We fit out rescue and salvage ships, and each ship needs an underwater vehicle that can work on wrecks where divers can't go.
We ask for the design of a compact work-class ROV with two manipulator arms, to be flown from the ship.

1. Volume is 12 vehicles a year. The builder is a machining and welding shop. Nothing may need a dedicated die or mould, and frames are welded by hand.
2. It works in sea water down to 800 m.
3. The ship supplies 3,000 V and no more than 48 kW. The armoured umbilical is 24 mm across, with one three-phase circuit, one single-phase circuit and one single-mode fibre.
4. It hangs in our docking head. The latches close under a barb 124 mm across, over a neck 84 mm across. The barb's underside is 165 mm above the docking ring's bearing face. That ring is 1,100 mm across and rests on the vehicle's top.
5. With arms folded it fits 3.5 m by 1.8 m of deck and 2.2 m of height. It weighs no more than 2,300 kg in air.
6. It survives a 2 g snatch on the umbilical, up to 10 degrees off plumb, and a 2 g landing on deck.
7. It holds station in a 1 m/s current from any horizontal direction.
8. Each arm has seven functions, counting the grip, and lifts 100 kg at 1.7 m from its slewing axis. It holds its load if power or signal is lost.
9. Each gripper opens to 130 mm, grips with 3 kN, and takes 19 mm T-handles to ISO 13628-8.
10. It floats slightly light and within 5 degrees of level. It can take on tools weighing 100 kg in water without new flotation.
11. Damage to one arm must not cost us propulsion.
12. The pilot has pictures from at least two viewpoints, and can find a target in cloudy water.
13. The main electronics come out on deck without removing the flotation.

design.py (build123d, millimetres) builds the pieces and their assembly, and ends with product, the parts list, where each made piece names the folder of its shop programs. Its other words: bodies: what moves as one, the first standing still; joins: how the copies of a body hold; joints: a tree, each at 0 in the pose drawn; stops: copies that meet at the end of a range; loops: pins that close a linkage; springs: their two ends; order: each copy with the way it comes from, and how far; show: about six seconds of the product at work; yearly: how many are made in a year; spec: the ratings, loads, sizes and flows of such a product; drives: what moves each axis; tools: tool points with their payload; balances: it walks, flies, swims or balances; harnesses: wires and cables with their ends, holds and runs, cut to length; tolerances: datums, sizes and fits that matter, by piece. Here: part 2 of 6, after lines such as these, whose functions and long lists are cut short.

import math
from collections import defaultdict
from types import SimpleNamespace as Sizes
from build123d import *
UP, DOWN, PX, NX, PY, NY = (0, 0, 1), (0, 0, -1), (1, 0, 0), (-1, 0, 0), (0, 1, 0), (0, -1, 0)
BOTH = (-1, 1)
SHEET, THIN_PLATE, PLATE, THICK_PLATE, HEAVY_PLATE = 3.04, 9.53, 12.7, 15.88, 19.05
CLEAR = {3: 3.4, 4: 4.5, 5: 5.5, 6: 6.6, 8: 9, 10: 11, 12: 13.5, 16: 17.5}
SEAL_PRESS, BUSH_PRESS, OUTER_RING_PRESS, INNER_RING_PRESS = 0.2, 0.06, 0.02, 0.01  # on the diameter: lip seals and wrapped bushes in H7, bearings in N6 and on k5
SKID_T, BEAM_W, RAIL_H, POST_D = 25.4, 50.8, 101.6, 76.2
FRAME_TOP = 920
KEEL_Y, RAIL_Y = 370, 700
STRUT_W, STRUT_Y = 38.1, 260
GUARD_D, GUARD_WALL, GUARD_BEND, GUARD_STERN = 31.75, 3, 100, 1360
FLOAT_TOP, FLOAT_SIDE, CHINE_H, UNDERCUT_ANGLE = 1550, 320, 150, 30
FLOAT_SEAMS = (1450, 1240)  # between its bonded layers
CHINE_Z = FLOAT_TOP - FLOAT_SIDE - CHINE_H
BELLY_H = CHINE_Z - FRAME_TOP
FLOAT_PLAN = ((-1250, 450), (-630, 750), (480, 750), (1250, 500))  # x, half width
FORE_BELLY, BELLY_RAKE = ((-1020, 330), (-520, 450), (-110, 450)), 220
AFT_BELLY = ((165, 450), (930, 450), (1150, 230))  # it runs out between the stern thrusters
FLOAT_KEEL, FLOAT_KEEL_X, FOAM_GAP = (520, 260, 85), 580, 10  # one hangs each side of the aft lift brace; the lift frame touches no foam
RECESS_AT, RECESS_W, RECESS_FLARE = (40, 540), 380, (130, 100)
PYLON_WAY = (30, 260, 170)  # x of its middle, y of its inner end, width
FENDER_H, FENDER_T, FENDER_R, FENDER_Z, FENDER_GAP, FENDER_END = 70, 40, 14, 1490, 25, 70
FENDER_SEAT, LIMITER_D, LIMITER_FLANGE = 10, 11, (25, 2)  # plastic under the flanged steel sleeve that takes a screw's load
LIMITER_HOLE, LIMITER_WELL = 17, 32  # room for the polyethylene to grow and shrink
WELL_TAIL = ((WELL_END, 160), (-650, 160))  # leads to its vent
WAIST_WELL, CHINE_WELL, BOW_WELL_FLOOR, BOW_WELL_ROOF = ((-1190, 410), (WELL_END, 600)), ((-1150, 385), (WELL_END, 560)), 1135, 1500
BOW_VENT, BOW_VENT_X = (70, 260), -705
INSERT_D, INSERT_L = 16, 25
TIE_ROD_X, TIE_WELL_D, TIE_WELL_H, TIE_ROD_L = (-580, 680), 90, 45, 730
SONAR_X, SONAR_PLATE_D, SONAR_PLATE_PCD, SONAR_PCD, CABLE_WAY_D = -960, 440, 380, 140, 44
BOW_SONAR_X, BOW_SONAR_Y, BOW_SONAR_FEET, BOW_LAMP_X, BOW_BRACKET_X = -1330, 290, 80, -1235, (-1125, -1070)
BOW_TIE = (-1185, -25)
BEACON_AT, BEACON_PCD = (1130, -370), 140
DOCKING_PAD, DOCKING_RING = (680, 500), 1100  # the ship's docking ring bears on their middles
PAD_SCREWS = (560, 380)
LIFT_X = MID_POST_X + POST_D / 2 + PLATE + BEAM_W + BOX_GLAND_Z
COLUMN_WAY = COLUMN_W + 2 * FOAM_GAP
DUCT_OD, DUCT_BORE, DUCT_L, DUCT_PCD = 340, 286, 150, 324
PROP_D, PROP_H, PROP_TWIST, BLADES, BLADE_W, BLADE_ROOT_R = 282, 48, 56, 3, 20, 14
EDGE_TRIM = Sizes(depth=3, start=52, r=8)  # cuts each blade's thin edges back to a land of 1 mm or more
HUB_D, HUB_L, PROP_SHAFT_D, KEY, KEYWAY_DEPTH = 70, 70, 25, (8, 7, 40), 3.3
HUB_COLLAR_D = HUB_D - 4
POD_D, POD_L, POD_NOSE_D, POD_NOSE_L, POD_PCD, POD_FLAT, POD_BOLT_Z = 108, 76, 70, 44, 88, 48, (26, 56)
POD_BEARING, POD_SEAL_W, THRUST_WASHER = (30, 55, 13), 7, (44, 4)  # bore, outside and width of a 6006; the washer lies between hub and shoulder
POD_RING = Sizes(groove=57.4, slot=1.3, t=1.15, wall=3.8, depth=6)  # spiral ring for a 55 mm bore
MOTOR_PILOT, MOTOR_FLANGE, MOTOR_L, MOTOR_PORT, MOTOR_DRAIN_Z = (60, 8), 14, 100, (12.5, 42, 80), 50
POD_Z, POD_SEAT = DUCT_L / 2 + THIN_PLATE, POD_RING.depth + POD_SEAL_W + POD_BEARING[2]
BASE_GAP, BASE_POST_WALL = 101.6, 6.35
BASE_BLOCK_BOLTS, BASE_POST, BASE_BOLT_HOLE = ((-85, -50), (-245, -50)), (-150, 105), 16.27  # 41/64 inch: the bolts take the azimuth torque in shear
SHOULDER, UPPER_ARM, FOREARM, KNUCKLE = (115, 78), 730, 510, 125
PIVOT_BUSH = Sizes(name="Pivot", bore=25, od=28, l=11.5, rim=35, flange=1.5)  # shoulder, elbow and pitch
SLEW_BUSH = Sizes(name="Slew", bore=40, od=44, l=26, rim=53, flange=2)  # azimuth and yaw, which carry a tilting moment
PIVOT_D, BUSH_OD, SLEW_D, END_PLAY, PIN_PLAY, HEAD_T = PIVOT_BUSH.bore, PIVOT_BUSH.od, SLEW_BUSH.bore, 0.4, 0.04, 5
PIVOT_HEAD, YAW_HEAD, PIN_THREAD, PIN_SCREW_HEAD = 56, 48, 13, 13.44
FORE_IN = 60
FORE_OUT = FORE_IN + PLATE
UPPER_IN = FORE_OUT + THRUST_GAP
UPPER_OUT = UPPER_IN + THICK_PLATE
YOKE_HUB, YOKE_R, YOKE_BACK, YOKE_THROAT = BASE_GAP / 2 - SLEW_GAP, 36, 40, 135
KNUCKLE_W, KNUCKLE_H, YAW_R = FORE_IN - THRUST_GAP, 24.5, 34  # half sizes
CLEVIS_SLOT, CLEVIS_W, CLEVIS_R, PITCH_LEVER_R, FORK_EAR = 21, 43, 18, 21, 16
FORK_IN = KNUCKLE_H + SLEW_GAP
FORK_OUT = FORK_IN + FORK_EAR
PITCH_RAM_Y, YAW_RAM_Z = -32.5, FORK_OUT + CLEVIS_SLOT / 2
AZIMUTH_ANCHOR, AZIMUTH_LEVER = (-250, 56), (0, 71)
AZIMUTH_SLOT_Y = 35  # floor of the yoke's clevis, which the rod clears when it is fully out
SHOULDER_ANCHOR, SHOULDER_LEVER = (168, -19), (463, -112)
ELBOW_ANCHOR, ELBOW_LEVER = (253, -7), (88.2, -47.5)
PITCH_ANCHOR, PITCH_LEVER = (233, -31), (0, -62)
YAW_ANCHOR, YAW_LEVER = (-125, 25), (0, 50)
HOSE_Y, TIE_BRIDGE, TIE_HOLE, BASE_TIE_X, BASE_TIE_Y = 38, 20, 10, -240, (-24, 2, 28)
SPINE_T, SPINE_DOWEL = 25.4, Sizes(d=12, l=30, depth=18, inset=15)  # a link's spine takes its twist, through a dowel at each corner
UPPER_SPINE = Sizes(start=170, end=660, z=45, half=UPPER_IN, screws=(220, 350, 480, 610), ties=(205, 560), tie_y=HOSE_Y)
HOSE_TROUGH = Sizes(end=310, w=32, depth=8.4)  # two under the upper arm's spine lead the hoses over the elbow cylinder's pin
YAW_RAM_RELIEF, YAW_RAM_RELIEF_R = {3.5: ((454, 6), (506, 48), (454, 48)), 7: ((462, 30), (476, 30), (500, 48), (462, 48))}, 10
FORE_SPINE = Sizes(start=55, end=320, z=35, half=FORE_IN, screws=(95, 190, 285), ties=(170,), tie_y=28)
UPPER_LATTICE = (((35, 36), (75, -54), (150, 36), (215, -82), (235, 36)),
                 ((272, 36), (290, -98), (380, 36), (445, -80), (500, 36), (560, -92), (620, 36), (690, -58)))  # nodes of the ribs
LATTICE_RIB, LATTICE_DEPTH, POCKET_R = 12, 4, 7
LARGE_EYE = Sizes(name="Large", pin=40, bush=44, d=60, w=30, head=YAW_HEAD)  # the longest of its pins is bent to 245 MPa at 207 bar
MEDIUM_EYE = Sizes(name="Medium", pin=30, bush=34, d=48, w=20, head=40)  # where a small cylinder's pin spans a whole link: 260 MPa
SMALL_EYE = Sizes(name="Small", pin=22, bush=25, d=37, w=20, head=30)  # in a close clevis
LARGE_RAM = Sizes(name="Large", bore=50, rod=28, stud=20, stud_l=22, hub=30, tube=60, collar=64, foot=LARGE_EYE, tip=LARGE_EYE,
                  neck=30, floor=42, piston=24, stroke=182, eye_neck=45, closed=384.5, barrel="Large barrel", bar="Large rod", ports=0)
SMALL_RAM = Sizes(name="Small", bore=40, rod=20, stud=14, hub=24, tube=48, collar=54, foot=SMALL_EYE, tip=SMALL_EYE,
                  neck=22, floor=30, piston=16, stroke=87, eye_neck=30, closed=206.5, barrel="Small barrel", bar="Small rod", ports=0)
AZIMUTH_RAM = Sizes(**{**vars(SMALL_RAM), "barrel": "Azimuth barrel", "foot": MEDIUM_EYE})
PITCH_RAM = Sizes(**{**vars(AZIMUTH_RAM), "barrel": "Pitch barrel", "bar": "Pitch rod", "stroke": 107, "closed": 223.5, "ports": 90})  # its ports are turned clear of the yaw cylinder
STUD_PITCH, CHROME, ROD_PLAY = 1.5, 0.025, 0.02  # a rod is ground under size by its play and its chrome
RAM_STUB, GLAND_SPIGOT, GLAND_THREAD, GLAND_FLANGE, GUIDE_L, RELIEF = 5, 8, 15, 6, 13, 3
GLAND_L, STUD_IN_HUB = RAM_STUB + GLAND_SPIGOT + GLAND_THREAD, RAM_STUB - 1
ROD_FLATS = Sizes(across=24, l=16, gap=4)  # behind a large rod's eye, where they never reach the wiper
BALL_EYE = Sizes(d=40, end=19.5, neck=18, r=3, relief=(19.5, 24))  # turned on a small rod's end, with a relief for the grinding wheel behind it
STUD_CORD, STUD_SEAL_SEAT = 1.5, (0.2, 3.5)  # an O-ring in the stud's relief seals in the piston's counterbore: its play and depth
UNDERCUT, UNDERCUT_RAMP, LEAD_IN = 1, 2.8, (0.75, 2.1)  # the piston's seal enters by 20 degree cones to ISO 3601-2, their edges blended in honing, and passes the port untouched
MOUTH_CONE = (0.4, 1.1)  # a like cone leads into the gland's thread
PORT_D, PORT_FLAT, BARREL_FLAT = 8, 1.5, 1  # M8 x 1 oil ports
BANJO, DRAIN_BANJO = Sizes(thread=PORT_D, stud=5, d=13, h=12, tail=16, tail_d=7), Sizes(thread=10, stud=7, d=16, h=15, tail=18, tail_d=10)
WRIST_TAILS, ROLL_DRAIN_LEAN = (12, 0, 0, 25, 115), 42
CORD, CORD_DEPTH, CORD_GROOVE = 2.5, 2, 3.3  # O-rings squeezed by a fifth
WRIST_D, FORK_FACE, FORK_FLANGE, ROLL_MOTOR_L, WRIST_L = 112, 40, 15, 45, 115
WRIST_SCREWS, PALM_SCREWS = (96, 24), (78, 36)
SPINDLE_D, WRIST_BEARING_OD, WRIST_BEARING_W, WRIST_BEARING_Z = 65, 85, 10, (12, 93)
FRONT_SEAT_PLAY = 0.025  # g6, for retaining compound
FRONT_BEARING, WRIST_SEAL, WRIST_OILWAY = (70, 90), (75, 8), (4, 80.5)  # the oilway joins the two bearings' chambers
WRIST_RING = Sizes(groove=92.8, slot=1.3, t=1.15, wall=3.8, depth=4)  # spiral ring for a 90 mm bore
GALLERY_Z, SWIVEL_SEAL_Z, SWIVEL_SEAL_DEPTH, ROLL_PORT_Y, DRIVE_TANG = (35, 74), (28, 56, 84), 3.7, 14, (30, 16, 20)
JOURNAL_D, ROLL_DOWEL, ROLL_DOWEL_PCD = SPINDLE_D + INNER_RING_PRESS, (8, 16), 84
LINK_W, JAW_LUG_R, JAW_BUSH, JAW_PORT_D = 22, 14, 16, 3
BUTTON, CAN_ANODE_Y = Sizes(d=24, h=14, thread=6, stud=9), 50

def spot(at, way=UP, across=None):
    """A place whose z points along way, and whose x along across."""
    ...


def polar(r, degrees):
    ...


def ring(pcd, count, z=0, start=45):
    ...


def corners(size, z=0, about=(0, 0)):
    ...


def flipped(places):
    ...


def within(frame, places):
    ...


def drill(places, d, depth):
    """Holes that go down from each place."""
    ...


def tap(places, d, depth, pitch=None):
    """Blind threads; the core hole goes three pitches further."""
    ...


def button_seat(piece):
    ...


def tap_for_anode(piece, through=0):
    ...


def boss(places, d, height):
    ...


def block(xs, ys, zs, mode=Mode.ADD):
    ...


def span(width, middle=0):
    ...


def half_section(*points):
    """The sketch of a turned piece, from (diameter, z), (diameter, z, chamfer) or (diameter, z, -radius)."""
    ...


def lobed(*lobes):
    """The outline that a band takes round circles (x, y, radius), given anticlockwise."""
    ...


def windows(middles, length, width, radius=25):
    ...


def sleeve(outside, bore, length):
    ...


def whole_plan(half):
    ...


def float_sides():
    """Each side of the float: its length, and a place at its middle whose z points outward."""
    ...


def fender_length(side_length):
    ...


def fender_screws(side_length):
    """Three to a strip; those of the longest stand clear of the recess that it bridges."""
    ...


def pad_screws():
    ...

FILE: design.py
def top_inserts():
    return within(Pos(SONAR_X, 0, FLOAT_TOP), ring(SONAR_PLATE_PCD, 4)) + within(Pos(*BEACON_AT, FLOAT_TOP), ring(BEACON_PCD, 2)) + pad_screws()


def fender_places():
    """As float_sides, with x toward the stern on both sides."""
    return [(length, place * Rot(0, 0, 180 if place.position.Y > 1 else 0)) for length, place in float_sides()]


def fender_inserts():
    return [place * screw for length, place in fender_places() for screw in fender_screws(length)]


def chine_inserts():
    return [spot((x, BOW_SONAR_Y, CHINE_Z), DOWN) for x in BOW_BRACKET_X]


def tie_rod_places(z):
    return [Pos(x, s * KEEL_Y, z) for x in TIE_ROD_X for s in BOTH]


def float_ways(recesses=True):
    """What passes upright through the float: lift column, sonar cable, the bow well's vent and drain, tie rods, and the lift thrusters on their pylons."""
    with BuildSketch(Plane.XY.offset(FRAME_TOP), mode=Mode.PRIVATE) as ways:
        if recesses:
            with Locations((RECESS_AT[0], RECESS_AT[1] + RECESS_W / 2)):
                SlotCenterToCenter(RECESS_W, RECESS_W, rotation=90)
            with Locations(PYLON_WAY[:2]):
                RectangleRounded(PYLON_WAY[2], RECESS_W / 2, 12, align=(Align.CENTER, Align.MIN))
            mirror(about=Plane.XZ)
        with Locations((LIFT_X, 0)):
            RectangleRounded(COLUMN_WAY, COLUMN_WAY, 10)
        with Locations((SONAR_X, 0)):
            Circle(CABLE_WAY_D / 2)
        with Locations((BOW_VENT_X, 0)):
            RectangleRounded(*BOW_VENT, 25)
        with Locations(*tie_rod_places(0)):
            Circle(10)
    return ways.sketch


def recess_flares():
    """Cuts the facet that opens each recess's after edge toward the top."""
    x, y = RECESS_AT[0] + RECESS_W / 2, FLOAT_PLAN[1][1]
    for s in BOTH:
        facet = Face(Wire.make_polygon([(x, s * y, FLOAT_SEAMS[1] + 30), (x + RECESS_FLARE[0], s * y, FLOAT_TOP), (x, s * (y - RECESS_FLARE[1]), FLOAT_TOP)]))
        extrude(facet, FLOAT_SIDE, dir=UP, mode=Mode.SUBTRACT)


def float_layer(top, bottom):
    with BuildPart() as layer:
        with BuildSketch(Plane.XY.offset(top)):
            Polygon(*whole_plan(FLOAT_PLAN), align=None)
        extrude(amount=bottom - top)
        extrude(float_ways(), FLOAT_TOP, dir=UP, mode=Mode.SUBTRACT)
        recess_flares()
    return layer.part


def bow_well(plan):
    with BuildSketch(Plane.XY.offset(BOW_WELL_FLOOR), mode=Mode.PRIVATE) as well:
        Polygon(*whole_plan(plan), align=None)
        fillet(well.vertices(), 40)
    return well.sketch


def make_float_crown():
    with BuildPart() as crown:
        add(float_layer(FLOAT_TOP, FLOAT_SEAMS[0]))
        extrude(bow_well(WAIST_WELL + WELL_TAIL), BOW_WELL_ROOF - BOW_WELL_FLOOR, dir=UP, mode=Mode.SUBTRACT)
        drill(tie_rod_places(FLOAT_TOP), TIE_WELL_D, TIE_WELL_H)
        drill(top_inserts() + fender_inserts(), INSERT_D, INSERT_L)
    return crown.part


def make_float_waist():
    with BuildPart() as waist:
        add(float_layer(*FLOAT_SEAMS))
        extrude(bow_well(WAIST_WELL + WELL_TAIL), FLOAT_SIDE, dir=UP, mode=Mode.SUBTRACT)
    return waist.part


def make_float_chine():
    with BuildPart() as chine:
        with BuildSketch(Plane.XY.offset(CHINE_Z)):
            Polygon(*whole_plan(FLOAT_PLAN), align=None)
            offset(amount=-CHINE_H * math.tan(math.radians(UNDERCUT_ANGLE)), kind=Kind.INTERSECTION)
        with BuildSketch(Plane.XY.offset(CHINE_Z + CHINE_H)):
            Polygon(*whole_plan(FLOAT_PLAN), align=None)
        loft(ruled=True)
        extrude(chine.faces().sort_by(Axis.Z)[-1], FLOAT_SEAMS[1] - CHINE_Z - CHINE_H)
        extrude(float_ways(), FLOAT_TOP, dir=UP, mode=Mode.SUBTRACT)
        extrude(bow_well(CHINE_WELL + WELL_TAIL), FLOAT_SIDE, dir=UP, mode=Mode.SUBTRACT)
        drill(chine_inserts(), INSERT_D, INSERT_L)
    return chine.part


def belly(plan):
    with BuildPart() as layer:
        with BuildSketch(Plane.XY.offset(FRAME_TOP)):
            Polygon(*whole_plan(plan), align=None)
        extrude(amount=BELLY_H)
        extrude(float_ways(recesses=False), BELLY_H, dir=UP, mode=Mode.SUBTRACT)
    return layer.part


def make_float_fore_belly():
    with BuildPart() as layer:
        add(belly(FORE_BELLY))
        split(bisect_by=Plane((FORE_BELLY[0][0] + BELLY_RAKE, 0, FRAME_TOP), z_dir=(BELLY_H - 10, 0, BELLY_RAKE)))
    return layer.part


def make_float_aft_belly():
    return belly(AFT_BELLY)


def make_float_keel():
    with BuildPart() as keel:
        with BuildSketch():
            RectangleRounded(*FLOAT_KEEL[:2], 40)
        extrude(amount=-FLOAT_KEEL[2])
    return keel.part


def fender(side):
    length = float_sides()[side][0]
    with BuildPart() as strip:
        with BuildSketch(Plane.YZ):
            RectangleRounded(FENDER_H, FENDER_T, FENDER_R)
        extrude(amount=fender_length(length) / 2, both=True)
        holes = within(Pos(0, 0, FENDER_T / 2), fender_screws(length))
        drill(holes, LIMITER_HOLE, FENDER_T)
        drill(holes, LIMITER_WELL, FENDER_T - FENDER_SEAT)
    return strip.part


def make_shoulder_fender():
    return fender(0)


def make_side_fender():
    return fender(1)


def make_quarter_fender():
    return fender(2)


def make_stern_fender():
    return fender(3)


def make_bow_fender():
    return fender(7)


def make_float_washer():
    return sleeve(TIE_WELL_D - 6, CLEAR[16], THIN_PLATE)


def make_sonar_plate():
    with BuildPart() as plate:
        add(sleeve(SONAR_PLATE_D, CABLE_WAY_D, HEAVY_PLATE))
        drill(ring(SONAR_PLATE_PCD, 4, HEAVY_PLATE), LIMITER_HOLE, HEAVY_PLATE)
        drill(ring(SONAR_PCD, 3, HEAVY_PLATE), 6, HEAVY_PLATE)
    return plate.part


def make_docking_pad():
    with BuildPart() as pad:
        with BuildSketch():
            RectangleRounded(*DOCKING_PAD, 40)
        extrude(amount=SKID_T)
        drill(corners(PAD_SCREWS, SKID_T), LIMITER_HOLE, SKID_T)
        drill(corners(PAD_SCREWS, SKID_T), LIMITER_WELL, SKID_T - FENDER_SEAT)
    return pad.part


def make_bow_bracket():
    with BuildPart() as bracket:
        with BuildSketch():
            add(lobed((BOW_SONAR_X, 0, 62), (BOW_BRACKET_X[1], 0, 30)))
        extrude(amount=THIN_PLATE)
        drill([Pos(x, 0, THIN_PLATE) for x in (*BOW_BRACKET_X, BOW_LAMP_X)], CLEAR[8], THIN_PLATE)
        drill([Pos(BOW_SONAR_X, y, THIN_PLATE) for y in span(BOW_SONAR_FEET)], CLEAR[8], THIN_PLATE)
        drill([Pos(*BOW_TIE, THIN_PLATE)], TIE_HOLE, THIN_PLATE)
    return bracket.part


# ======== Thruster
def make_duct():
    end, bore, outside = DUCT_L / 2, DUCT_BORE / 2, DUCT_OD / 2
    with BuildPart() as duct:
        with BuildSketch(Plane.XZ):
            with BuildLine():
                Polyline((bore + 11, end), (outside - 1, end), (outside, end - 1), (outside, 40), (bore + 15, -end), (bore + 6, -end), (bore, -30), (bore, 30))
                TangentArc((bore, 30), (bore + 11, end), tangent=(0, 1))
            make_face()
        revolve(axis=Axis.Z)
        tap(ring(DUCT_PCD, 4, end), 6, 18)
    return duct.part


def make_thruster_spider():
    with BuildPart() as spider:
        with BuildSketch() as plan:
            Circle(DUCT_OD / 2)
            Circle(DUCT_BORE / 2 + 11, mode=Mode.SUBTRACT)
            Circle(110)  # guard ring
            Circle(100, mode=Mode.SUBTRACT)
            Circle(POD_D / 2)
            for angle, width in ((0, 10), (45, 18), (90, 10), (135, 18)):
                Rectangle(DUCT_PCD, width, rotation=angle)
            Circle(POD_NOSE_D / 2 + 0.2, mode=Mode.SUBTRACT)
        extrude(amount=THIN_PLATE)
        drill(ring(DUCT_PCD, 4, THIN_PLATE), CLEAR[6], THIN_PLATE)
        drill(ring(POD_PCD, 4, THIN_PLATE), 8, THIN_PLATE)
    return spider.part


def spigot_seat(d, mouth, way):
    """Corners of the counterbore that holds an O-ring round a spigot, from the mouth inward."""
    gland, floor = d + 2 * CORD_DEPTH, mouth + CORD_GROOVE * way
    return [(gland, mouth, 0.5), (gland, floor), (d, floor, 0.3)]


def ring_groove(clip, bore, mouth, way):
    """Corners of a retaining ring's groove in a bore, from the mouth inward."""
    outer, inner = mouth + (clip.depth - clip.slot) * way, mouth + clip.depth * way
    return [(bore, mouth, 0.8), (bore, outer), (clip.groove, outer), (clip.groove, inner), (bore, inner)]


def pod_section():  # from the nose: retaining ring, seal, bearing
    nose, seat = -POD_NOSE_L, POD_SEAT - POD_NOSE_L
    bore, pilot, floor = POD_BEARING[1] - OUTER_RING_PRESS, MOTOR_PILOT[0], POD_L - MOTOR_PILOT[1] - 1
    return half_section((POD_NOSE_D, nose, 1), (POD_NOSE_D, 0), (POD_D, 0, 1), (POD_D, POD_L, 1), *spigot_seat(pilot, POD_L, -1), (pilot, floor), (40, floor),
                        (40, seat + 2), (bore - 6, seat + 2), (bore - 6, seat), (bore, seat), *reversed(ring_groove(POD_RING, bore, nose, 1)))


def make_thruster_pod():  # the motor's case oil fills it up to the seal's lip, at the reservoir's pressure just over the sea's
    with BuildPart() as pod:
        revolve(pod_section(), Axis.Z)
        block((-POD_D, -POD_FLAT), span(POD_D), (0, POD_L), Mode.SUBTRACT)
        drill(ring(POD_PCD, 4, POD_L), CLEAR[8], POD_L)
        tap([spot((-POD_FLAT, 0, z), NX) for z in POD_BOLT_Z], 10, 18.5)
    return pod.part


def propeller_plan():
    """Hub and blades as cut square to the shaft."""
    with BuildSketch(mode=Mode.PRIVATE) as plan:
        with PolarLocations(0, BLADES):
            Rectangle(PROP_D, BLADE_W, align=(Align.MIN, Align.CENTER))
        Circle(HUB_D / 2)
        Circle(PROP_D / 2, mode=Mode.INTERSECT)
        fillet(plan.vertices().filter_by(lambda v: abs(math.hypot(v.X, v.Y) - HUB_D / 2) < 0.01), BLADE_ROOT_R)
    return plan.sketch


def hub_section(disc=None):
    end = HUB_L / 2
    outside = [(HUB_COLLAR_D, -PROP_H / 2), (disc, -PROP_H / 2), (disc, end)] if disc else [(HUB_COLLAR_D, end, 1)]
    return half_section((PROP_SHAFT_D, -end, 0.5), (HUB_COLLAR_D, -end, 1), *outside, (PROP_SHAFT_D, end, 0.5))


def make_propeller():  # three helical blades of even pitch, for like thrust both ways
    with BuildPart() as propeller:
        with Locations((0, 0, -PROP_H / 2)):
            add(Solid.extrude_linear_with_rotation(propeller_plan().face(), (0, 0, 0), (0, 0, PROP_H), PROP_TWIST))
        for s, angle in zip(BOTH, (0, PROP_TWIST)):
            with BuildSketch():
                with PolarLocations(0, BLADES, angle), Locations((EDGE_TRIM.start + PROP_D / 4, s * (BLADE_W / 2 - EDGE_TRIM.depth + EDGE_TRIM.r))):
                    SlotCenterToCenter(PROP_D / 2, 2 * EDGE_TRIM.r)
            extrude(amount=s * PROP_H, mode=Mode.SUBTRACT)
        drill([Pos(0, 0, HUB_L / 2)], PROP_SHAFT_D + 10, HUB_L)
        revolve(hub_section(), Axis.Z)
        block((0, PROP_SHAFT_D / 2 + KEYWAY_DEPTH), span(KEY[0]), span(HUB_L), Mode.SUBTRACT)  # keyway to DIN 6885
    return propeller.part


def motor_ports():
    return [spot((s * MOTOR_PORT[0], *MOTOR_PORT[1:]), PY) for s in BOTH]


def motor_drain():
    return spot((0, MOTOR_PORT[1], MOTOR_DRAIN_Z), PY)


def make_thruster_motor():
    with BuildPart() as motor:
        revolve(half_section((36.2, -MOTOR_PILOT[1]), (MOTOR_PILOT[0] - 0.05, -MOTOR_PILOT[1], 0.5), (MOTOR_PILOT[0] - 0.05, 0), (POD_D, 0),
                             (POD_D, MOTOR_FLANGE, 1), (70, MOTOR_FLANGE), (70, MOTOR_L, 6), (0, MOTOR_L), (0, 60), (56, 60), (56, 16), (36.2, 16)), Axis.Z)
        for s in BOTH:
            block((s * POD_D, s * (POD_FLAT - 0.5)), span(POD_D), (0, MOTOR_FLANGE), Mode.SUBTRACT)
        boss(flipped(motor_ports()), 22, 24)
        boss(flipped([motor_drain()]), 16, 10)
        drill(ring(POD_PCD, 4, MOTOR_FLANGE), CLEAR[8], MOTOR_FLANGE)
    return motor.part


def make_thruster_shaft():  # the motor's cylinder block and long shaft; the nut clamps hub and thrust washer against its shoulder
    middle, collar = -POD_Z - POD_L, POD_SEAT - POD_NOSE_L - POD_L
    end, shoulder, step = middle - HUB_L / 2, middle + HUB_L / 2 + THRUST_WASHER[1], collar - POD_BEARING[2]
    hub, land, seat = PROP_SHAFT_D - 0.02, POD_BEARING[0] - 0.04, POD_BEARING[0] + INNER_RING_PRESS
    with BuildPart() as shaft:
        revolve(half_section((0, end - 26), (16, end - 26, 1), (16, end + 1), (hub, end + 1, 1), (hub, shoulder), (land, shoulder, 0.5), (land, step),
                             (seat, step), (seat, collar), (36, collar), (36, 16.1), (55.8, 16.1), (55.8, 59.9), (0, 59.9)), Axis.Z)
        with BuildSketch(Plane((PROP_SHAFT_D / 2 - 4, 0, middle), x_dir=UP, z_dir=PX)):
            SlotOverall(KEY[2], KEY[0])
        extrude(amount=KEY[1], mode=Mode.SUBTRACT)
    return shaft.part


def make_propeller_key():
    with BuildPart() as key:
        with BuildSketch():
            SlotOverall(KEY[2], KEY[0])
        extrude(amount=KEY[1])
    return key.part


# ======== Cylinders, along z from the anchor pin; pins and oil ports lie along y
def mouth(ram):
    return ram.floor + RAM_STUB + ram.piston + ram.stroke + GLAND_L


def rod_length(ram):
    """From shoulder to shoulder."""
    return ram.closed - ram.eye_neck - ram.floor - RAM_STUB - ram.piston


def ram_ports(ram):
    return [Rot(0, 0, ram.ports) * spot((0, ram.collar / 2 - BARREL_FLAT, z), PY, UP) for z in (ram.floor + RAM_STUB, mouth(ram) - GLAND_L)]


def bore_entry(bore, z, port_z, port_d):
    """Corners of a bore's lead-in at z, and of the undercut that its port opens into, with z falling."""
    low, high = span(port_d + 0.2, port_z)
    return [(bore + 2 * LEAD_IN[0], z), (bore, z - LEAD_IN[1]),
            (bore, high + UNDERCUT_RAMP), (bore + 2 * UNDERCUT, high), (bore + 2 * UNDERCUT, low), (bore, low - UNDERCUT_RAMP)]


def barrel_section(ram):
    end, thread = mouth(ram), ram.bore + 4
    rear, front = ram.floor + 15, end - GLAND_L - 10
    return half_section((0, -ram.foot.d / 2), (ram.collar, -ram.foot.d / 2), (ram.collar, rear), (ram.tube, rear + 8), (ram.tube, front - 8), (ram.collar, front),
                        (ram.collar, end, 1), (thread + 2 * MOUTH_CONE[0], end), (thread, end - MOUTH_CONE[1]),
                        (thread, end - GLAND_THREAD + RELIEF), (thread + 0.4, end - GLAND_THREAD + RELIEF),
                        (thread + 0.4, end - GLAND_THREAD), *bore_entry(ram.bore, end - GLAND_THREAD, end - GLAND_L, PORT_D), (ram.bore, ram.floor), (0, ram.floor))


def barrel(ram):
    with BuildPart() as tube:
        revolve(barrel_section(ram), Axis.Z)
        for s in BOTH:
            block(span(2 * ram.collar), (s * ram.foot.w / 2, s * ram.collar), (-ram.foot.d, ram.neck), Mode.SUBTRACT)
        with BuildSketch(Plane.XZ) as waste:
            with Locations((0, ram.neck)):
                Rectangle(2 * ram.collar, 2 * ram.foot.d, align=(Align.CENTER, Align.MAX))
                SlotCenterToCenter(2 * ram.neck, ram.foot.d, rotation=90, mode=Mode.SUBTRACT)
            fillet(waste.vertices().sort_by_distance((0, ram.neck, 0))[:2], 8.2)
            Circle(ram.foot.bush / 2)
        extrude(amount=ram.collar, both=True, mode=Mode.SUBTRACT)
        split(bisect_by=Plane(ram_ports(ram)[0]), keep=Keep.BOTTOM)
        drill(ram_ports(ram), PORT_D, ram.collar / 4)
    return tube.part


def cord_groove(d, z, inside=False, depth=CORD_DEPTH):
    """Corners of a seal's groove about z, with z rising."""
    root = d + 2 * depth * (1 if inside else -1)
    low, high = span(CORD_GROOVE, z)
    return [(d, low), (root, low), (root, high), (d, high)]


def gland(ram):  # z = 0 on the barrel's mouth
    thread, spigot, bore = ram.bore + 4, ram.bore - 0.06, ram.rod + 0.06
    with BuildPart() as nut:
        revolve(half_section((ram.rod + 8, RAM_STUB - GLAND_L, 0.8), (spigot, RAM_STUB - GLAND_L, 0.5),
                             *cord_groove(spigot, -GLAND_THREAD - GLAND_SPIGOT / 2), (spigot, 1 - GLAND_THREAD), (thread, 1 - GLAND_THREAD, 1),
                             (thread, -RELIEF), (thread - 2.4, -RELIEF), (thread - 2.4, 0), (ram.collar - 4, 0), (ram.collar - 4, GLAND_FLANGE, 1),
                             (ram.rod + 6, GLAND_FLANGE, 0.3), (ram.rod + 6, GLAND_FLANGE - 4), (bore, GLAND_FLANGE - 4),
                             (bore, -4), (ram.rod + 8, -4)), Axis.Z)
        drill(ring(ram.bore, 2, GLAND_FLANGE), 4, 3)  # for a pin spanner
    return nut.part


def rod_guide(ram):  # closes the rod seal's groove and stops the piston
    bore, seat = ram.rod + 0.12, ram.rod + 8.08  # pressing it in closes the bore by 0.05
    with BuildPart() as bush:
        revolve(half_section((bore, -RAM_STUB, 0.5), (ram.rod + 13, -RAM_STUB, 0.5), (ram.rod + 13, 0), (seat, 0), (seat, GUIDE_L, 0.5), (bore, GUIDE_L)), Axis.Z)
    return bush.part


def piston_seal_z(length):
    return length / 2 - 1


def piston_section(bore, length, ram):
    land, hub, seat, floor = bore - 0.08, round(1.13 * ram.hub), ram.stud + STUD_SEAL_SEAT[0], length - STUD_SEAL_SEAT[1]
    return half_section((ram.stud, -RAM_STUB), (hub, -RAM_STUB, 0.5), (hub, 0), (land, 0, 0.8), *cord_groove(land, piston_seal_z(length)),
                        (land, length, 0.8), (seat + 0.6, length), (seat, length - 0.6), (seat, floor), (ram.stud, floor))


def piston(bore, length, ram):  # its hexagon hub takes the spanner, stops on the barrel's floor and leaves the port open
    with BuildPart() as disc:
        revolve(piston_section(bore, length, ram), Axis.Z)
        with BuildSketch():
            Circle(bore)
            RegularPolygon(ram.hub / 2, 6, major_radius=False, mode=Mode.SUBTRACT)
        extrude(amount=-RAM_STUB, mode=Mode.SUBTRACT)
    return disc.part


def stud_neck(stud):
    return round(stud - 1.5 * STUD_PITCH, 1)


def stud_end(stud, shoulder, length):
    """Corners of a threaded end with its rounded relief, from the axis to the shoulder."""
    relief = shoulder + math.copysign(RELIEF, length)
    return [(0, shoulder + length), (stud, shoulder + length, 1.3), (stud, relief), (stud_neck(stud), relief, -1), (stud_neck(stud), shoulder, -1)]


def ground_rod(ram):
    return ram.rod - ROD_PLAY - 2 * CHROME


def piston_end(ram, piston_l, shoulder=0):
    return [*stud_end(ram.stud, shoulder, -piston_l - STUD_IN_HUB), (ground_rod(ram) - 0.8, shoulder), (ground_rod(ram), shoulder + 1.5)]


def rod_section(ram):  # z = 0 on the piston's shoulder
    return half_section(*piston_end(ram, ram.piston), (ground_rod(ram), rod_length(ram), 0.5), *reversed(stud_end(ram.stud, rod_length(ram), ram.stud_l)))


def eye_z(ram):
    return rod_length(ram) + ram.eye_neck


def eyed_rod_section(ram):
    near, far = BALL_EYE.relief
    with BuildSketch(Plane.XZ) as section:
        with Locations((0, eye_z(ram))):
            Circle(BALL_EYE.d / 2)
            Rectangle(BALL_EYE.d, 2 * BALL_EYE.end, align=(Align.MIN, Align.CENTER), mode=Mode.INTERSECT)
        add(Plane.XZ.to_local_coords(half_section(*piston_end(ram, ram.piston), (ground_rod(ram), eye_z(ram)), (0, eye_z(ram)))))
        with Locations((BALL_EYE.neck / 2 + BALL_EYE.r, eye_z(ram) - (near + far) / 2)):
            SlotCenterToCenter(far - near, 2 * BALL_EYE.r, rotation=90, mode=Mode.SUBTRACT)
    return section.sketch


def eyed_rod(ram):
    with BuildPart() as bar:
        revolve(eyed_rod_section(ram), Axis.Z)
        for s in BOTH:
            block(span(BALL_EYE.d), (s * ram.tip.w / 2, s * BALL_EYE.d), span(BALL_EYE.d, eye_z(ram)), Mode.SUBTRACT)
        drill([spot((0, ram.tip.w / 2, eye_z(ram)), PY)], ram.tip.bush, ram.tip.w)
    return bar.part


def rod_eye(ram):
    half = ram.tip.w / 2
    with BuildPart() as eye:
        with BuildSketch(Plane.XZ):
            add(lobed((-half, -ram.eye_neck, 0), (half, -ram.eye_neck, 0), (0, 0, ram.tip.d / 2)))
            Circle(ram.tip.bush / 2, mode=Mode.SUBTRACT)
        extrude(amount=half, both=True)
        drill([spot((0, 0, -ram.eye_neck), DOWN)], ram.stud, ram.eye_neck)
    return eye.part


def eye_bush(eye):
    return sleeve(eye.bush + BUSH_PRESS, eye.pin, eye.w)


def u_cup(shaft):
    with BuildPart() as seal:
        revolve(half_section((shaft + 0.4, 0), (shaft + 7.6, 0), (shaft + 8.8, 4), (shaft + 6, 5), (shaft + 4, 2.8), (shaft + 2, 5), (shaft - 0.8, 4)), Axis.Z)
    return seal.part


def lip_seal(shaft, bore, width):
    outside, lip = bore + SEAL_PRESS, shaft - 0.5
    with BuildPart() as seal:
        revolve(half_section((shaft + 2, 0), (outside, 0, 0.3), (outside, width, 0.3), (outside - 2, width), (outside - 2, width / 3), (shaft + 3, width / 3),
                             (shaft + 3, width - 0.5), (lip, width - 1.5)), Axis.Z)
    return seal.part


def make_large_barrel():
    return barrel(LARGE_RAM)


def make_large_gland():
    return gland(LARGE_RAM)


def make_large_rod_guide():
    return rod_guide(LARGE_RAM)


def make_large_piston():
    return piston(LARGE_RAM.bore, LARGE_RAM.piston, LARGE_RAM)


def make_large_rod():  # fully out, it buckles at 4.3 times its push
    ram, end = LARGE_RAM, rod_length(LARGE_RAM) - ROD_FLATS.gap
    with BuildPart() as bar:
        revolve(rod_section(ram), Axis.Z)
        for s in BOTH:
            block((s * ROD_FLATS.across / 2, s * ram.rod), span(ram.rod), (end - ROD_FLATS.l, end), Mode.SUBTRACT)
    return bar.part


def make_large_rod_eye():
    return rod_eye(LARGE_RAM)


def make_large_rod_seal():
    return u_cup(LARGE_RAM.rod)


def make_large_wiper():
    return lip_seal(LARGE_RAM.rod, LARGE_RAM.rod + 6, 4)


def make_large_eye_bush():
    return eye_bush(LARGE_EYE)


def make_medium_eye_bush():
    return eye_bush(MEDIUM_EYE)


def make_small_barrel():
    return barrel(SMALL_RAM)


def make_azimuth_barrel():
    return barrel(AZIMUTH_RAM)


def make_pitch_barrel():
    return barrel(PITCH_RAM)


def make_small_gland():
    return gland(SMALL_RAM)


def make_small_rod_guide():
    return rod_guide(SMALL_RAM)


def make_small_piston():
    return piston(SMALL_RAM.bore, SMALL_RAM.piston, SMALL_RAM)


def make_small_rod():
    return eyed_rod(SMALL_RAM)


def make_pitch_rod():
    return eyed_rod(PITCH_RAM)


def make_small_rod_seal():
    return u_cup(SMALL_RAM.rod)


def make_small_wiper():
    return lip_seal(SMALL_RAM.rod, SMALL_RAM.rod + 6, 4)


def make_small_eye_bush():
    return eye_bush(SMALL_EYE)


def banjo(size):  # eye and hollow bolt drawn as one, with the hose tail along x
    with BuildPart() as fitting:
        revolve(half_section((0, -size.stud), (size.thread, -size.stud, 0.5), (size.thread, 0), (size.d, 0), (size.d, size.h - 3, 1), (0, size.h - 3)), Axis.Z)
        with BuildSketch(Plane.XY.offset(size.h - 3)):
            RegularPolygon(size.d / 2 - 1.5, 6, major_radius=False)
        extrude(amount=3)
        boss(flipped([banjo_mouth(size)]), size.tail_d, size.tail)
    return fitting.part


def banjo_mouth(size):
    return spot((size.tail, 0, size.h / 2 - 1), PX)


def make_banjo():
    return banjo(BANJO)


def make_drain_banjo():
    return banjo(DRAIN_BANJO)


# ======== Pins: a head at one end, a screwed cap at the other
def pin_section(d, grip, head):
    return half_section((0, -grip), (d - PIN_PLAY, -grip, 1), (d - PIN_PLAY, 0), (head, 0), (head, HEAD_T, 1), (0, HEAD_T))


def wheel_relief(d):
    """Lets the grinding wheel run out under a pin's head."""
    with Locations((0, 0, -1.02)):
        Torus(d / 2, 1, mode=Mode.SUBTRACT)


def pin(d, grip, head):
    with BuildPart() as bar:
        revolve(pin_section(d, grip, head), Axis.Z)
        wheel_relief(d)
        tap([spot((0, 0, -grip), DOWN)], 6, PIN_THREAD)
    return bar.part


def pin_cap(head):
    with BuildPart() as cap:
        revolve(half_section((CLEAR[6], 0), (head, 0), (head, HEAD_T, 1), (PIN_SCREW_HEAD, HEAD_T), (CLEAR[6], HEAD_T - 3.42)), Axis.Z)  # for ISO 10642 M6
    return cap.part

PINS = {  # diameter, grip, head
    "Azimuth pin": (SLEW_D, BASE_GAP + 2 * THICK_PLATE, PIVOT_HEAD),
    "Main pin": (PIVOT_D, 2 * UPPER_OUT, PIVOT_HEAD),
    "Pitch pin": (PIVOT_D, 2 * FORE_OUT, PIVOT_HEAD),
    "Yaw pin": (SLEW_D, 2 * (FORK_OUT - HEAD_T), YAW_HEAD),
    "Upper ram pin": (LARGE_EYE.pin, 2 * UPPER_OUT, LARGE_EYE.head),
    "Sunk ram pin": (LARGE_EYE.pin, 2 * (FORE_OUT - HEAD_T), LARGE_EYE.head),
    "Base ram pin": (MEDIUM_EYE.pin, BASE_GAP + 2 * THICK_PLATE - HEAD_T, MEDIUM_EYE.head),
    "Forearm ram pin": (MEDIUM_EYE.pin, 2 * FORE_OUT, MEDIUM_EYE.head),
    "Tail pin": (SMALL_EYE.pin, YAW_RAM_Z + CLEVIS_W / 2 + KNUCKLE_H, SMALL_EYE.head),
    "Clevis pin": (SMALL_EYE.pin, CLEVIS_W, SMALL_EYE.head),
}
CAPS = {PIVOT_HEAD: "Pivot cap", **{eye.head: f"{eye.name} pin cap" for eye in (LARGE_EYE, MEDIUM_EYE, SMALL_EYE)}}
SPACERS = {  # the cylinder's eye, and the room between its middle and the plate
    "Upper spacer": (LARGE_EYE, UPPER_IN),
    "Forearm spacer": (LARGE_EYE, FORE_IN),
    "Base spacer": (MEDIUM_EYE, BASE_GAP / 2),
    "Short spacer": (MEDIUM_EYE, FORE_IN + PITCH_RAM_Y),
    "Long spacer": (MEDIUM_EYE, FORE_IN - PITCH_RAM_Y),
}


def spacer(eye, room):  # keeps a cylinder's eye in its plane
    return sleeve(eye.pin + 9, eye.pin + 0.5, room - eye.w / 2 - 2 * END_PLAY)


def make_azimuth_pin():
    return pin(*PINS["Azimuth pin"])


def make_main_pin():
    return pin(*PINS["Main pin"])


def make_pitch_pin():
    return pin(*PINS["Pitch pin"])


def make_yaw_pin():
    return pin(*PINS["Yaw pin"])


def make_upper_ram_pin():
    return pin(*PINS["Upper ram pin"])


def make_sunk_ram_pin():
    return pin(*PINS["Sunk ram pin"])


def make_base_ram_pin():
    return pin(*PINS["Base ram pin"])


def make_forearm_ram_pin():
    return pin(*PINS["Forearm ram pin"])


def make_tail_pin():
    return pin(*PINS["Tail pin"])


def make_clevis_pin():
    return pin(*PINS["Clevis pin"])


def make_pivot_cap():
    return pin_cap(PIVOT_HEAD)


def make_large_pin_cap():
    return pin_cap(LARGE_EYE.head)


def make_medium_pin_cap():
    return pin_cap(MEDIUM_EYE.head)


def make_small_pin_cap():
    return pin_cap(SMALL_EYE.head)


def make_upper_spacer():
    return spacer(*SPACERS["Upper spacer"])


def make_forearm_spacer():
    return spacer(*SPACERS["Forearm spacer"])


def make_base_spacer():
    return spacer(*SPACERS["Base spacer"])


def make_short_spacer():
    return spacer(*SPACERS["Short spacer"])


def make_long_spacer():
    return spacer(*SPACERS["Long spacer"])


def flanged_bush(size):
    outside, inner_end = size.od + BUSH_PRESS, size.flange - size.l
    with BuildPart() as bush:
        revolve(half_section((size.bore, inner_end), (outside, inner_end, 0.4), (outside, 0), (size.rim, 0), (size.rim, size.flange),
                             (size.bore, size.flange, 0.8)), Axis.Z)
    return bush.part


def make_pivot_bush():
    return flanged_bush(PIVOT_BUSH)


def make_slew_bush():
    return flanged_bush(SLEW_BUSH)


# ======== Arm links
def base_plate():
    front, rear = BASE_BLOCK_BOLTS
    with BuildPart() as plate:
        with BuildSketch():
            add(lobed((0, 0, YOKE_R), (*BASE_POST, 18), (*AZIMUTH_ANCHOR, 30), (*rear, 26), (*front, 26)))
            add(lobed((-95, 5, 14), (-150, 50, 14), (-205, 25, 14), (-205, 0, 14)), mode=Mode.SUBTRACT)
            Circle(SLEW_D / 2, mode=Mode.SUBTRACT)
        extrude(amount=THICK_PLATE)
        drill([Pos(*AZIMUTH_ANCHOR, THICK_PLATE)], MEDIUM_EYE.pin, THICK_PLATE)
        drill([Pos(*p, THICK_PLATE) for p in (front, rear, BASE_POST)], BASE_BOLT_HOLE, THICK_PLATE)
    return plate.part


def make_base_top_plate():
    with BuildPart() as plate:
        add(base_plate())
        drill([Pos(BASE_TIE_X, y, THICK_PLATE) for y in BASE_TIE_Y], TIE_HOLE, THICK_PLATE)
        tap_for_anode("Base top plate", THICK_PLATE)
    return plate.part


def make_base_foot_plate():
    with BuildPart() as plate:
        add(base_plate())
        drill([spot((*AZIMUTH_ANCHOR, 0), DOWN)], MEDIUM_EYE.head + 1, HEAD_T)
    return plate.part


def make_base_block():
    pitch = BASE_BLOCK_BOLTS[0][0] - BASE_BLOCK_BOLTS[1][0]
    with BuildPart() as bar:
        Box(pitch + 40, STRUT_W, BASE_GAP)
        drill([Pos(x, 0, BASE_GAP / 2) for x in span(pitch)], BASE_BOLT_HOLE, BASE_GAP)
    return bar.part


def make_base_post():
    return sleeve(GUARD_D, GUARD_D - 2 * BASE_POST_WALL, BASE_GAP)


def make_yoke():
    with BuildPart() as yoke:
        with BuildSketch(Plane.XZ) as side:
            add(lobed((YOKE_BACK, -YOKE_HUB, 0), (*SHOULDER_ANCHOR, YOKE_R), (*SHOULDER, 30), (YOKE_BACK + 5, YOKE_HUB, 0)))
            with Locations((YOKE_BACK, 0)):
                Rectangle(10, 2 * YOKE_HUB, align=(Align.MIN, Align.CENTER))
            fillet(side.vertices().sort_by_distance((YOKE_BACK + 5, YOKE_HUB, 0))[0], 8.5)
        extrude(amount=FORE_OUT, both=True)
        for reach, lever in ((YOKE_HUB, False), (CLEVIS_W / 2, True)):
            with BuildSketch():
                Rectangle(YOKE_BACK, 100, align=(Align.MIN, Align.CENTER))
                windows([(0, s * (YOKE_R + 20)) for s in BOTH], 2 * YOKE_BACK, 40, 8.5)
                Circle(YOKE_R)
                if lever:
                    add(lobed((0, 0, YOKE_R), (*AZIMUTH_LEVER, CLEVIS_R)))
                    Rectangle(YOKE_BACK, AZIMUTH_LEVER[1] + CLEVIS_R, align=(Align.MIN, Align.MIN))
            extrude(amount=reach, both=True)
        with BuildSketch(Plane.XZ.offset(-AZIMUTH_SLOT_Y)):
            with Locations((-15, 0)):
                RectangleRounded(80, CLEVIS_SLOT, 8.5)
        extrude(amount=-60, mode=Mode.SUBTRACT)
        block((YOKE_THROAT, 2 * YOKE_THROAT), span(2 * FORE_IN), span(300), Mode.SUBTRACT)
        drill([Pos(0, 0, YOKE_HUB)], SLEW_BUSH.od, 2 * YOKE_HUB)
        drill([Pos(*AZIMUTH_LEVER, CLEVIS_W / 2)], SMALL_EYE.pin, CLEVIS_W)
        drill([spot((SHOULDER[0], FORE_OUT, SHOULDER[1]), PY)], BUSH_OD, 2 * FORE_OUT)
        for s in BOTH:
            foot = [spot((SHOULDER_ANCHOR[0], s * FORE_OUT, SHOULDER_ANCHOR[1]), (0, s, 0))]
            drill(foot, LARGE_EYE.pin, FORE_OUT)
            drill(foot, LARGE_EYE.head + 1, HEAD_T)
        tap_for_anode("Yoke")
    return yoke.part


def lattice(nodes):
    """Triangular pockets between the ribs of a zigzag through these nodes."""
    with BuildSketch(mode=Mode.PRIVATE) as pockets:
        for bay in zip(nodes, nodes[1:], nodes[2:]):
            a, b, c = (Vector(*p) for p in bay)
            sides = (b - c).length, (c - a).length, (a - b).length
            centre, twice_area = (a * sides[0] + b * sides[1] + c * sides[2]) / sum(sides), (b - a).cross(c - a).Z
            kept = 1 - (LATTICE_RIB / 2 + POCKET_R) * sum(sides) / abs(twice_area)
            add(lobed(*[(*tuple(centre + (p - centre) * kept)[:2], POCKET_R) for p in ((a, b, c) if twice_area > 0 else (c, b, a))]))
    return pockets.sketch


def spine_dowels(link):
    return link.start + SPINE_DOWEL.inset, link.end - SPINE_DOWEL.inset


def make_upper_arm_right():
    with BuildPart() as plate:
        with BuildSketch():
            add(lobed((0, 0, 50), (*SHOULDER_LEVER, 36), (UPPER_ARM, 0, 58), (UPPER_SPINE.start, 0, 58)))
        extrude(amount=THICK_PLATE)
        with BuildSketch(Plane.XY.offset(THICK_PLATE)):
            for nodes in UPPER_LATTICE:
                add(lattice(nodes))
        extrude(amount=-LATTICE_DEPTH, mode=Mode.SUBTRACT)
        drill([Pos(x, 0, THICK_PLATE) for x in (0, UPPER_ARM)], PIVOT_D, THICK_PLATE)
        drill([Pos(*p, THICK_PLATE) for p in (SHOULDER_LEVER, ELBOW_ANCHOR)], LARGE_EYE.pin, THICK_PLATE)
        drill([Pos(x, UPPER_SPINE.z, THICK_PLATE) for x in UPPER_SPINE.screws], CLEAR[6], THICK_PLATE)
        drill([Pos(x, UPPER_SPINE.z, THICK_PLATE) for x in spine_dowels(UPPER_SPINE)], SPINE_DOWEL.d, THICK_PLATE)
        tap_for_anode("Upper arm right", THICK_PLATE)
    return plate.part


def make_forearm_right():
    with BuildPart() as plate:
        with BuildSketch():
            add(lobed((0, 0, 48), (120, -66, 50), (FOREARM, 0, 34), (FORE_SPINE.end, 0, 48)))
        extrude(amount=PLATE)
        with BuildSketch(Plane.XY.offset(PLATE)):
            add(lobed((135, -85, 10), (195, -70, 10), (195, 10, 10), (135, 10, 10)))
            add(lobed((272, -54, 10), (455, -16, 10), (455, 10, 10), (272, 10, 10)))
        extrude(amount=-LATTICE_DEPTH, mode=Mode.SUBTRACT)
        drill([Pos(0, 0, PLATE)], BUSH_OD, PLATE)
        drill([Pos(FOREARM, 0, PLATE)], PIVOT_D, PLATE)
        drill([Pos(*ELBOW_LEVER, PLATE)], LARGE_EYE.pin, PLATE)
        drill([Pos(*ELBOW_LEVER, PLATE)], LARGE_EYE.head + 1, HEAD_T)
        drill([Pos(*PITCH_ANCHOR, PLATE)], MEDIUM_EYE.pin, PLATE)
        drill([Pos(x, FORE_SPINE.z, PLATE) for x in FORE_SPINE.screws], CLEAR[6], PLATE)
        drill([Pos(x, FORE_SPINE.z, PLATE) for x in spine_dowels(FORE_SPINE)], SPINE_DOWEL.d, PLATE)
        tap_for_anode("Forearm right", PLATE)
    return plate.part


def other_hand(piece):
    with BuildPart() as plate:
        mirror(piece, Plane.XY)
    return plate.part


def make_upper_arm_left():
    return other_hand(make_upper_arm_right())


def make_forearm_left():
    with BuildPart() as plate:
        add(other_hand(make_forearm_right()))
        for depth, outline in YAW_RAM_RELIEF.items():
            with BuildSketch():
                add(lobed(*[(*corner, YAW_RAM_RELIEF_R) for corner in outline]))
            extrude(amount=-depth, mode=Mode.SUBTRACT)
    return plate.part


def spine(link):
    """The back of a link, between its side plates; hoses are tied under it."""
    with BuildPart() as back:
        block((link.start, link.end), span(2 * link.half), span(SPINE_T))
        drill([Pos(x, y, SPINE_T / 2) for x in link.ties for s in BOTH for y in span(TIE_BRIDGE, s * link.tie_y)], TIE_HOLE, SPINE_T)
        tap([spot((x, s * link.half, 0), (0, s, 0)) for x in link.screws for s in BOTH], 6, 16)
        drill([spot((x, s * link.half, 0), (0, s, 0)) for x in spine_dowels(link) for s in BOTH], SPINE_DOWEL.d, SPINE_DOWEL.depth)
    return back.part


def make_upper_arm_spine():
    with BuildPart() as back:
        add(spine(UPPER_SPINE))
        with BuildSketch(Plane.XY.offset(-SPINE_T / 2)):
            with Locations(*[(UPPER_SPINE.start, s * HOSE_Y) for s in BOTH]):
                RectangleRounded(2 * (HOSE_TROUGH.end - UPPER_SPINE.start), HOSE_TROUGH.w, POCKET_R)
        extrude(amount=HOSE_TROUGH.depth, mode=Mode.SUBTRACT)
    return back.part


def make_forearm_spine():
    return spine(FORE_SPINE)


def make_knuckle():
    top, tail = YAW_RAM_Z + CLEVIS_W / 2, YAW_ANCHOR[0] - 38
    with BuildPart() as knuckle:
        with BuildSketch() as plan:
            add(lobed((-16, 6 - KNUCKLE_W, 6), (30, 10 - KNUCKLE_W, 10), (KNUCKLE, 0, YAW_R), (30, KNUCKLE_W - 10, 10), (-16, KNUCKLE_W - 6, 6)))
            with Locations((tail / 2, YAW_ANCHOR[1])):
                RectangleRounded(-tail, 2 * CLEVIS_R, 10)
            fillet(plan.vertices().filter_by(lambda v: abs(v.X + 22) < 0.01 and abs(abs(v.Y - YAW_ANCHOR[1]) - CLEVIS_R) < 0.01), 8.5)
        extrude(amount=KNUCKLE_H, both=True)
        with BuildSketch():  # the yaw cylinder's clevis
            with Locations((tail, YAW_ANCHOR[1])):
                RectangleRounded(YAW_ANCHOR[0] + 16 - tail, 2 * CLEVIS_R, 10, align=(Align.MIN, Align.CENTER))
        extrude(amount=top)
        with BuildSketch(Plane.XZ):
            with Locations((YAW_ANCHOR[0] + 10, YAW_RAM_Z)):
                RectangleRounded(74, CLEVIS_SLOT, 8.5)
        extrude(amount=-KNUCKLE_W, mode=Mode.SUBTRACT)
        with BuildSketch(Plane.XZ.offset(-PITCH_RAM_Y)):  # the pitch lever
            with Locations((0, PITCH_LEVER[1] / 2)):
                SlotCenterToCenter(-PITCH_LEVER[1], 2 * PITCH_LEVER_R, rotation=90)
        extrude(amount=CLEVIS_W / 2, both=True)
        with BuildSketch():
            with Locations((-10, PITCH_RAM_Y)):
                RectangleRounded(74, CLEVIS_SLOT, 8.5)
        extrude(amount=PITCH_LEVER_R - PITCH_LEVER[1] + 1, both=True, mode=Mode.SUBTRACT)
        drill([spot((0, KNUCKLE_W, 0), PY)], BUSH_OD, 2 * KNUCKLE_W)
        drill([Pos(KNUCKLE, 0, KNUCKLE_H)], SLEW_BUSH.od, 2 * KNUCKLE_H)
        drill([spot((PITCH_LEVER[0], 0, PITCH_LEVER[1]), PY)], SMALL_EYE.pin, KNUCKLE_W)
        drill([Pos(*YAW_ANCHOR, top)], SMALL_EYE.pin, top + KNUCKLE_H)
        tap_for_anode("Knuckle")
    return knuckle.part


def roll_dowels(z):
    return ring(ROLL_DOWEL_PCD, 2, z, 90)


def make_wrist_fork():
    top, side = YAW_RAM_Z + CLEVIS_W / 2, YAW_LEVER[1] + CLEVIS_R
    with BuildPart() as fork:
        with BuildSketch(Plane.YZ.offset(FORK_FACE)):
            add(lobed((0, 0, WRIST_D / 2), (side, FORK_IN, 0), (side, top, 0), (side - 2 * CLEVIS_R, top, 0)))
            with Locations((ROLL_PORT_Y, top)):
                SlotOverall(40, 17, rotation=90, mode=Mode.SUBTRACT)  # a way for the roll motor's hose
        extrude(amount=FORK_FLANGE)
        with BuildSketch(Plane.XY.offset(-FORK_OUT)):
            add(lobed((0, 0, YAW_R), (FORK_FACE, -YAW_R, 0), (FORK_FACE, YAW_R, 0)))
        extrude(amount=FORK_EAR)
        with BuildSketch(Plane.XY.offset(FORK_IN)):
            add(lobed((0, 0, YAW_R), (FORK_FACE, -YAW_R, 0), (FORK_FACE, side, 0), (*YAW_LEVER, CLEVIS_R)))
        extrude(amount=FORK_EAR)
        with BuildSketch(Plane.XY.offset(top)):
            add(lobed((*YAW_LEVER, CLEVIS_R), (FORK_FACE, side - 2 * CLEVIS_R, 0), (FORK_FACE, side, 0)))
        extrude(amount=(CLEVIS_SLOT - CLEVIS_W) / 2)
        drill([Pos(0, 0, FORK_OUT)], SLEW_D, 2 * FORK_OUT)
        drill([Pos(0, 0, FORK_OUT), spot((0, 0, -FORK_OUT), DOWN)], YAW_HEAD + 1, HEAD_T)
        drill([Pos(*YAW_LEVER, top)], SMALL_EYE.pin, top)
        drill([spot((*YAW_LEVER, FORK_IN), DOWN)], SMALL_EYE.head + 1, HEAD_T)
        drill(within(spot((FORK_FACE, 0, 0), NX), corners(WRIST_SCREWS)), CLEAR[6], FORK_FLANGE)
        seat = spot((FORK_FACE + FORK_FLANGE, 0, 0), PX)
        drill([seat], MOTOR_PILOT[0], 4)
        drill(within(seat, roll_dowels(0)), ROLL_DOWEL[0] + 0.1, ROLL_DOWEL[1] / 2 + 1)
        tap_for_anode("Wrist fork", (CLEVIS_W - CLEVIS_SLOT) / 2)
    return fork.part


# ======== Wrist and jaw
def wrist_ports():
    """Two on the roll motor, two on the housing for the jaw, and the motor's case drain; x points back along the arm."""
    y, motor = WRIST_D / 2 - PORT_FLAT, -ROLL_MOTOR_L / 3
    drain = Rot(0, 0, ROLL_DRAIN_LEAN) * spot((0, WRIST_D / 2 + 1, motor), PY, DOWN)
    return [spot((x, y, z), PY, DOWN) for x, z in ((-ROLL_PORT_Y, motor), (ROLL_PORT_Y, motor), (0, GALLERY_Z[0]), (0, GALLERY_Z[1]))] + [drain]


def roll_motor_ports():
    """The place and the thread of each."""
    return [(place, PORT_D) for place in wrist_ports()[:2]] + [(wrist_ports()[4], DRAIN_BANJO.thread)]


def make_roll_motor():  # its case is open to the wrist: their oil drains to the reservoir, and so stands just over sea pressure
    rear, pilot = -ROLL_MOTOR_L, MOTOR_PILOT[0] - 0.1
    with BuildPart() as motor:
        revolve(half_section((0, rear - 3), (pilot, rear - 3, 0.5), (pilot, rear), (WRIST_D, rear, 1), (WRIST_D, 0, 1), (WRIST_BEARING_OD - 0.1, 0),
                             (WRIST_BEARING_OD - 0.1, 6, 0.8), (81, 6), (81, 1.5), (34.2, 1.5), (34.2, -10), (72, -10), (72, rear + 10), (0, rear + 10)), Axis.Z)
        block(span(46), (40, WRIST_D / 2 - PORT_FLAT), (rear + 2, -2))
        block(span(WRIST_D), (WRIST_D / 2 - PORT_FLAT, WRIST_D), (rear, 0), Mode.SUBTRACT)
        boss(flipped(wrist_ports()[4:]), DRAIN_BANJO.d + 2, 5)
        for place, d in roll_motor_ports():
            drill([place], d, 9)
        drill(corners(WRIST_SCREWS), CLEAR[6], ROLL_MOTOR_L)
        drill(flipped(roll_dowels(rear)), ROLL_DOWEL[0] - 0.03, ROLL_DOWEL[1] / 2)
    return motor.part


def make_roll_rotor():
    with BuildPart() as rotor:
        revolve(half_section((0, 10.1 - ROLL_MOTOR_L), (71.8, 10.1 - ROLL_MOTOR_L), (71.8, -10.1), (34, -10.1), (34, 1.5), (0, 1.5)), Axis.Z)
        with BuildSketch():
            SlotOverall(DRIVE_TANG[0] - 0.1, DRIVE_TANG[1] - 0.1)
        extrude(amount=DRIVE_TANG[2])
        chamfer(rotor.edges().group_by(Axis.Z)[-1], 1)
    return rotor.part


def wrist_section():
    land, rear, front, recess = SPINDLE_D + 0.1, WRIST_BEARING_Z[0] + WRIST_BEARING_W, WRIST_BEARING_Z[1], WRIST_OILWAY[1] + 1
    seat, front_seat = WRIST_BEARING_OD - OUTER_RING_PRESS, FRONT_BEARING[1] - OUTER_RING_PRESS
    grooves = [p for z in sorted(GALLERY_Z + SWIVEL_SEAL_Z) for p in cord_groove(land, z, True, CORD_DEPTH if z in GALLERY_Z else SWIVEL_SEAL_DEPTH)]
    return half_section((WRIST_D, WRIST_L, 3), (WRIST_D, 0, 1), *spigot_seat(seat, 0, 1), (seat, rear), (recess, rear), (recess, rear + 1), (land, rear + 1),
                        *grooves, (land, front - 2, 0.5), (recess + 4, front - 2), (recess + 4, front), (front_seat, front),
                        *reversed(ring_groove(WRIST_RING, front_seat, WRIST_L, -1)))


def wrist_oilway(z):
    return (*polar(WRIST_OILWAY[1] / 2, 60), z)


def make_wrist_housing():
    with BuildPart() as housing:
        revolve(wrist_section(), Axis.Z)
        block(span(WRIST_D), (WRIST_D / 2 - PORT_FLAT, WRIST_D), (0, WRIST_L), Mode.SUBTRACT)
        tap(wrist_ports()[2:4], PORT_D, 7, 1)
        drill(wrist_ports()[2:4], JAW_PORT_D, 22)
        tap(flipped(corners(WRIST_SCREWS)), 6, 12)
        drill([Pos(*wrist_oilway(WRIST_BEARING_Z[1]))], WRIST_OILWAY[0], WRIST_BEARING_Z[1])
        drill(flipped([button_seat("Wrist housing")]), BUTTON.d + 1, PORT_FLAT)
        tap_for_anode("Wrist housing")
    return housing.part


def spindle_rounds():
    """Diameter and ends of what is ground: the journal, the front bearing's g6 seat, and the seal's land."""
    front, shoulder = WRIST_BEARING_Z[1] - 1, WRIST_BEARING_Z[1] + WRIST_BEARING_W
    return (JOURNAL_D, WRIST_BEARING_Z[0] + 1, front), (FRONT_BEARING[0] - FRONT_SEAT_PLAY, front, shoulder), (WRIST_SEAL[0], shoulder, WRIST_L + 2)
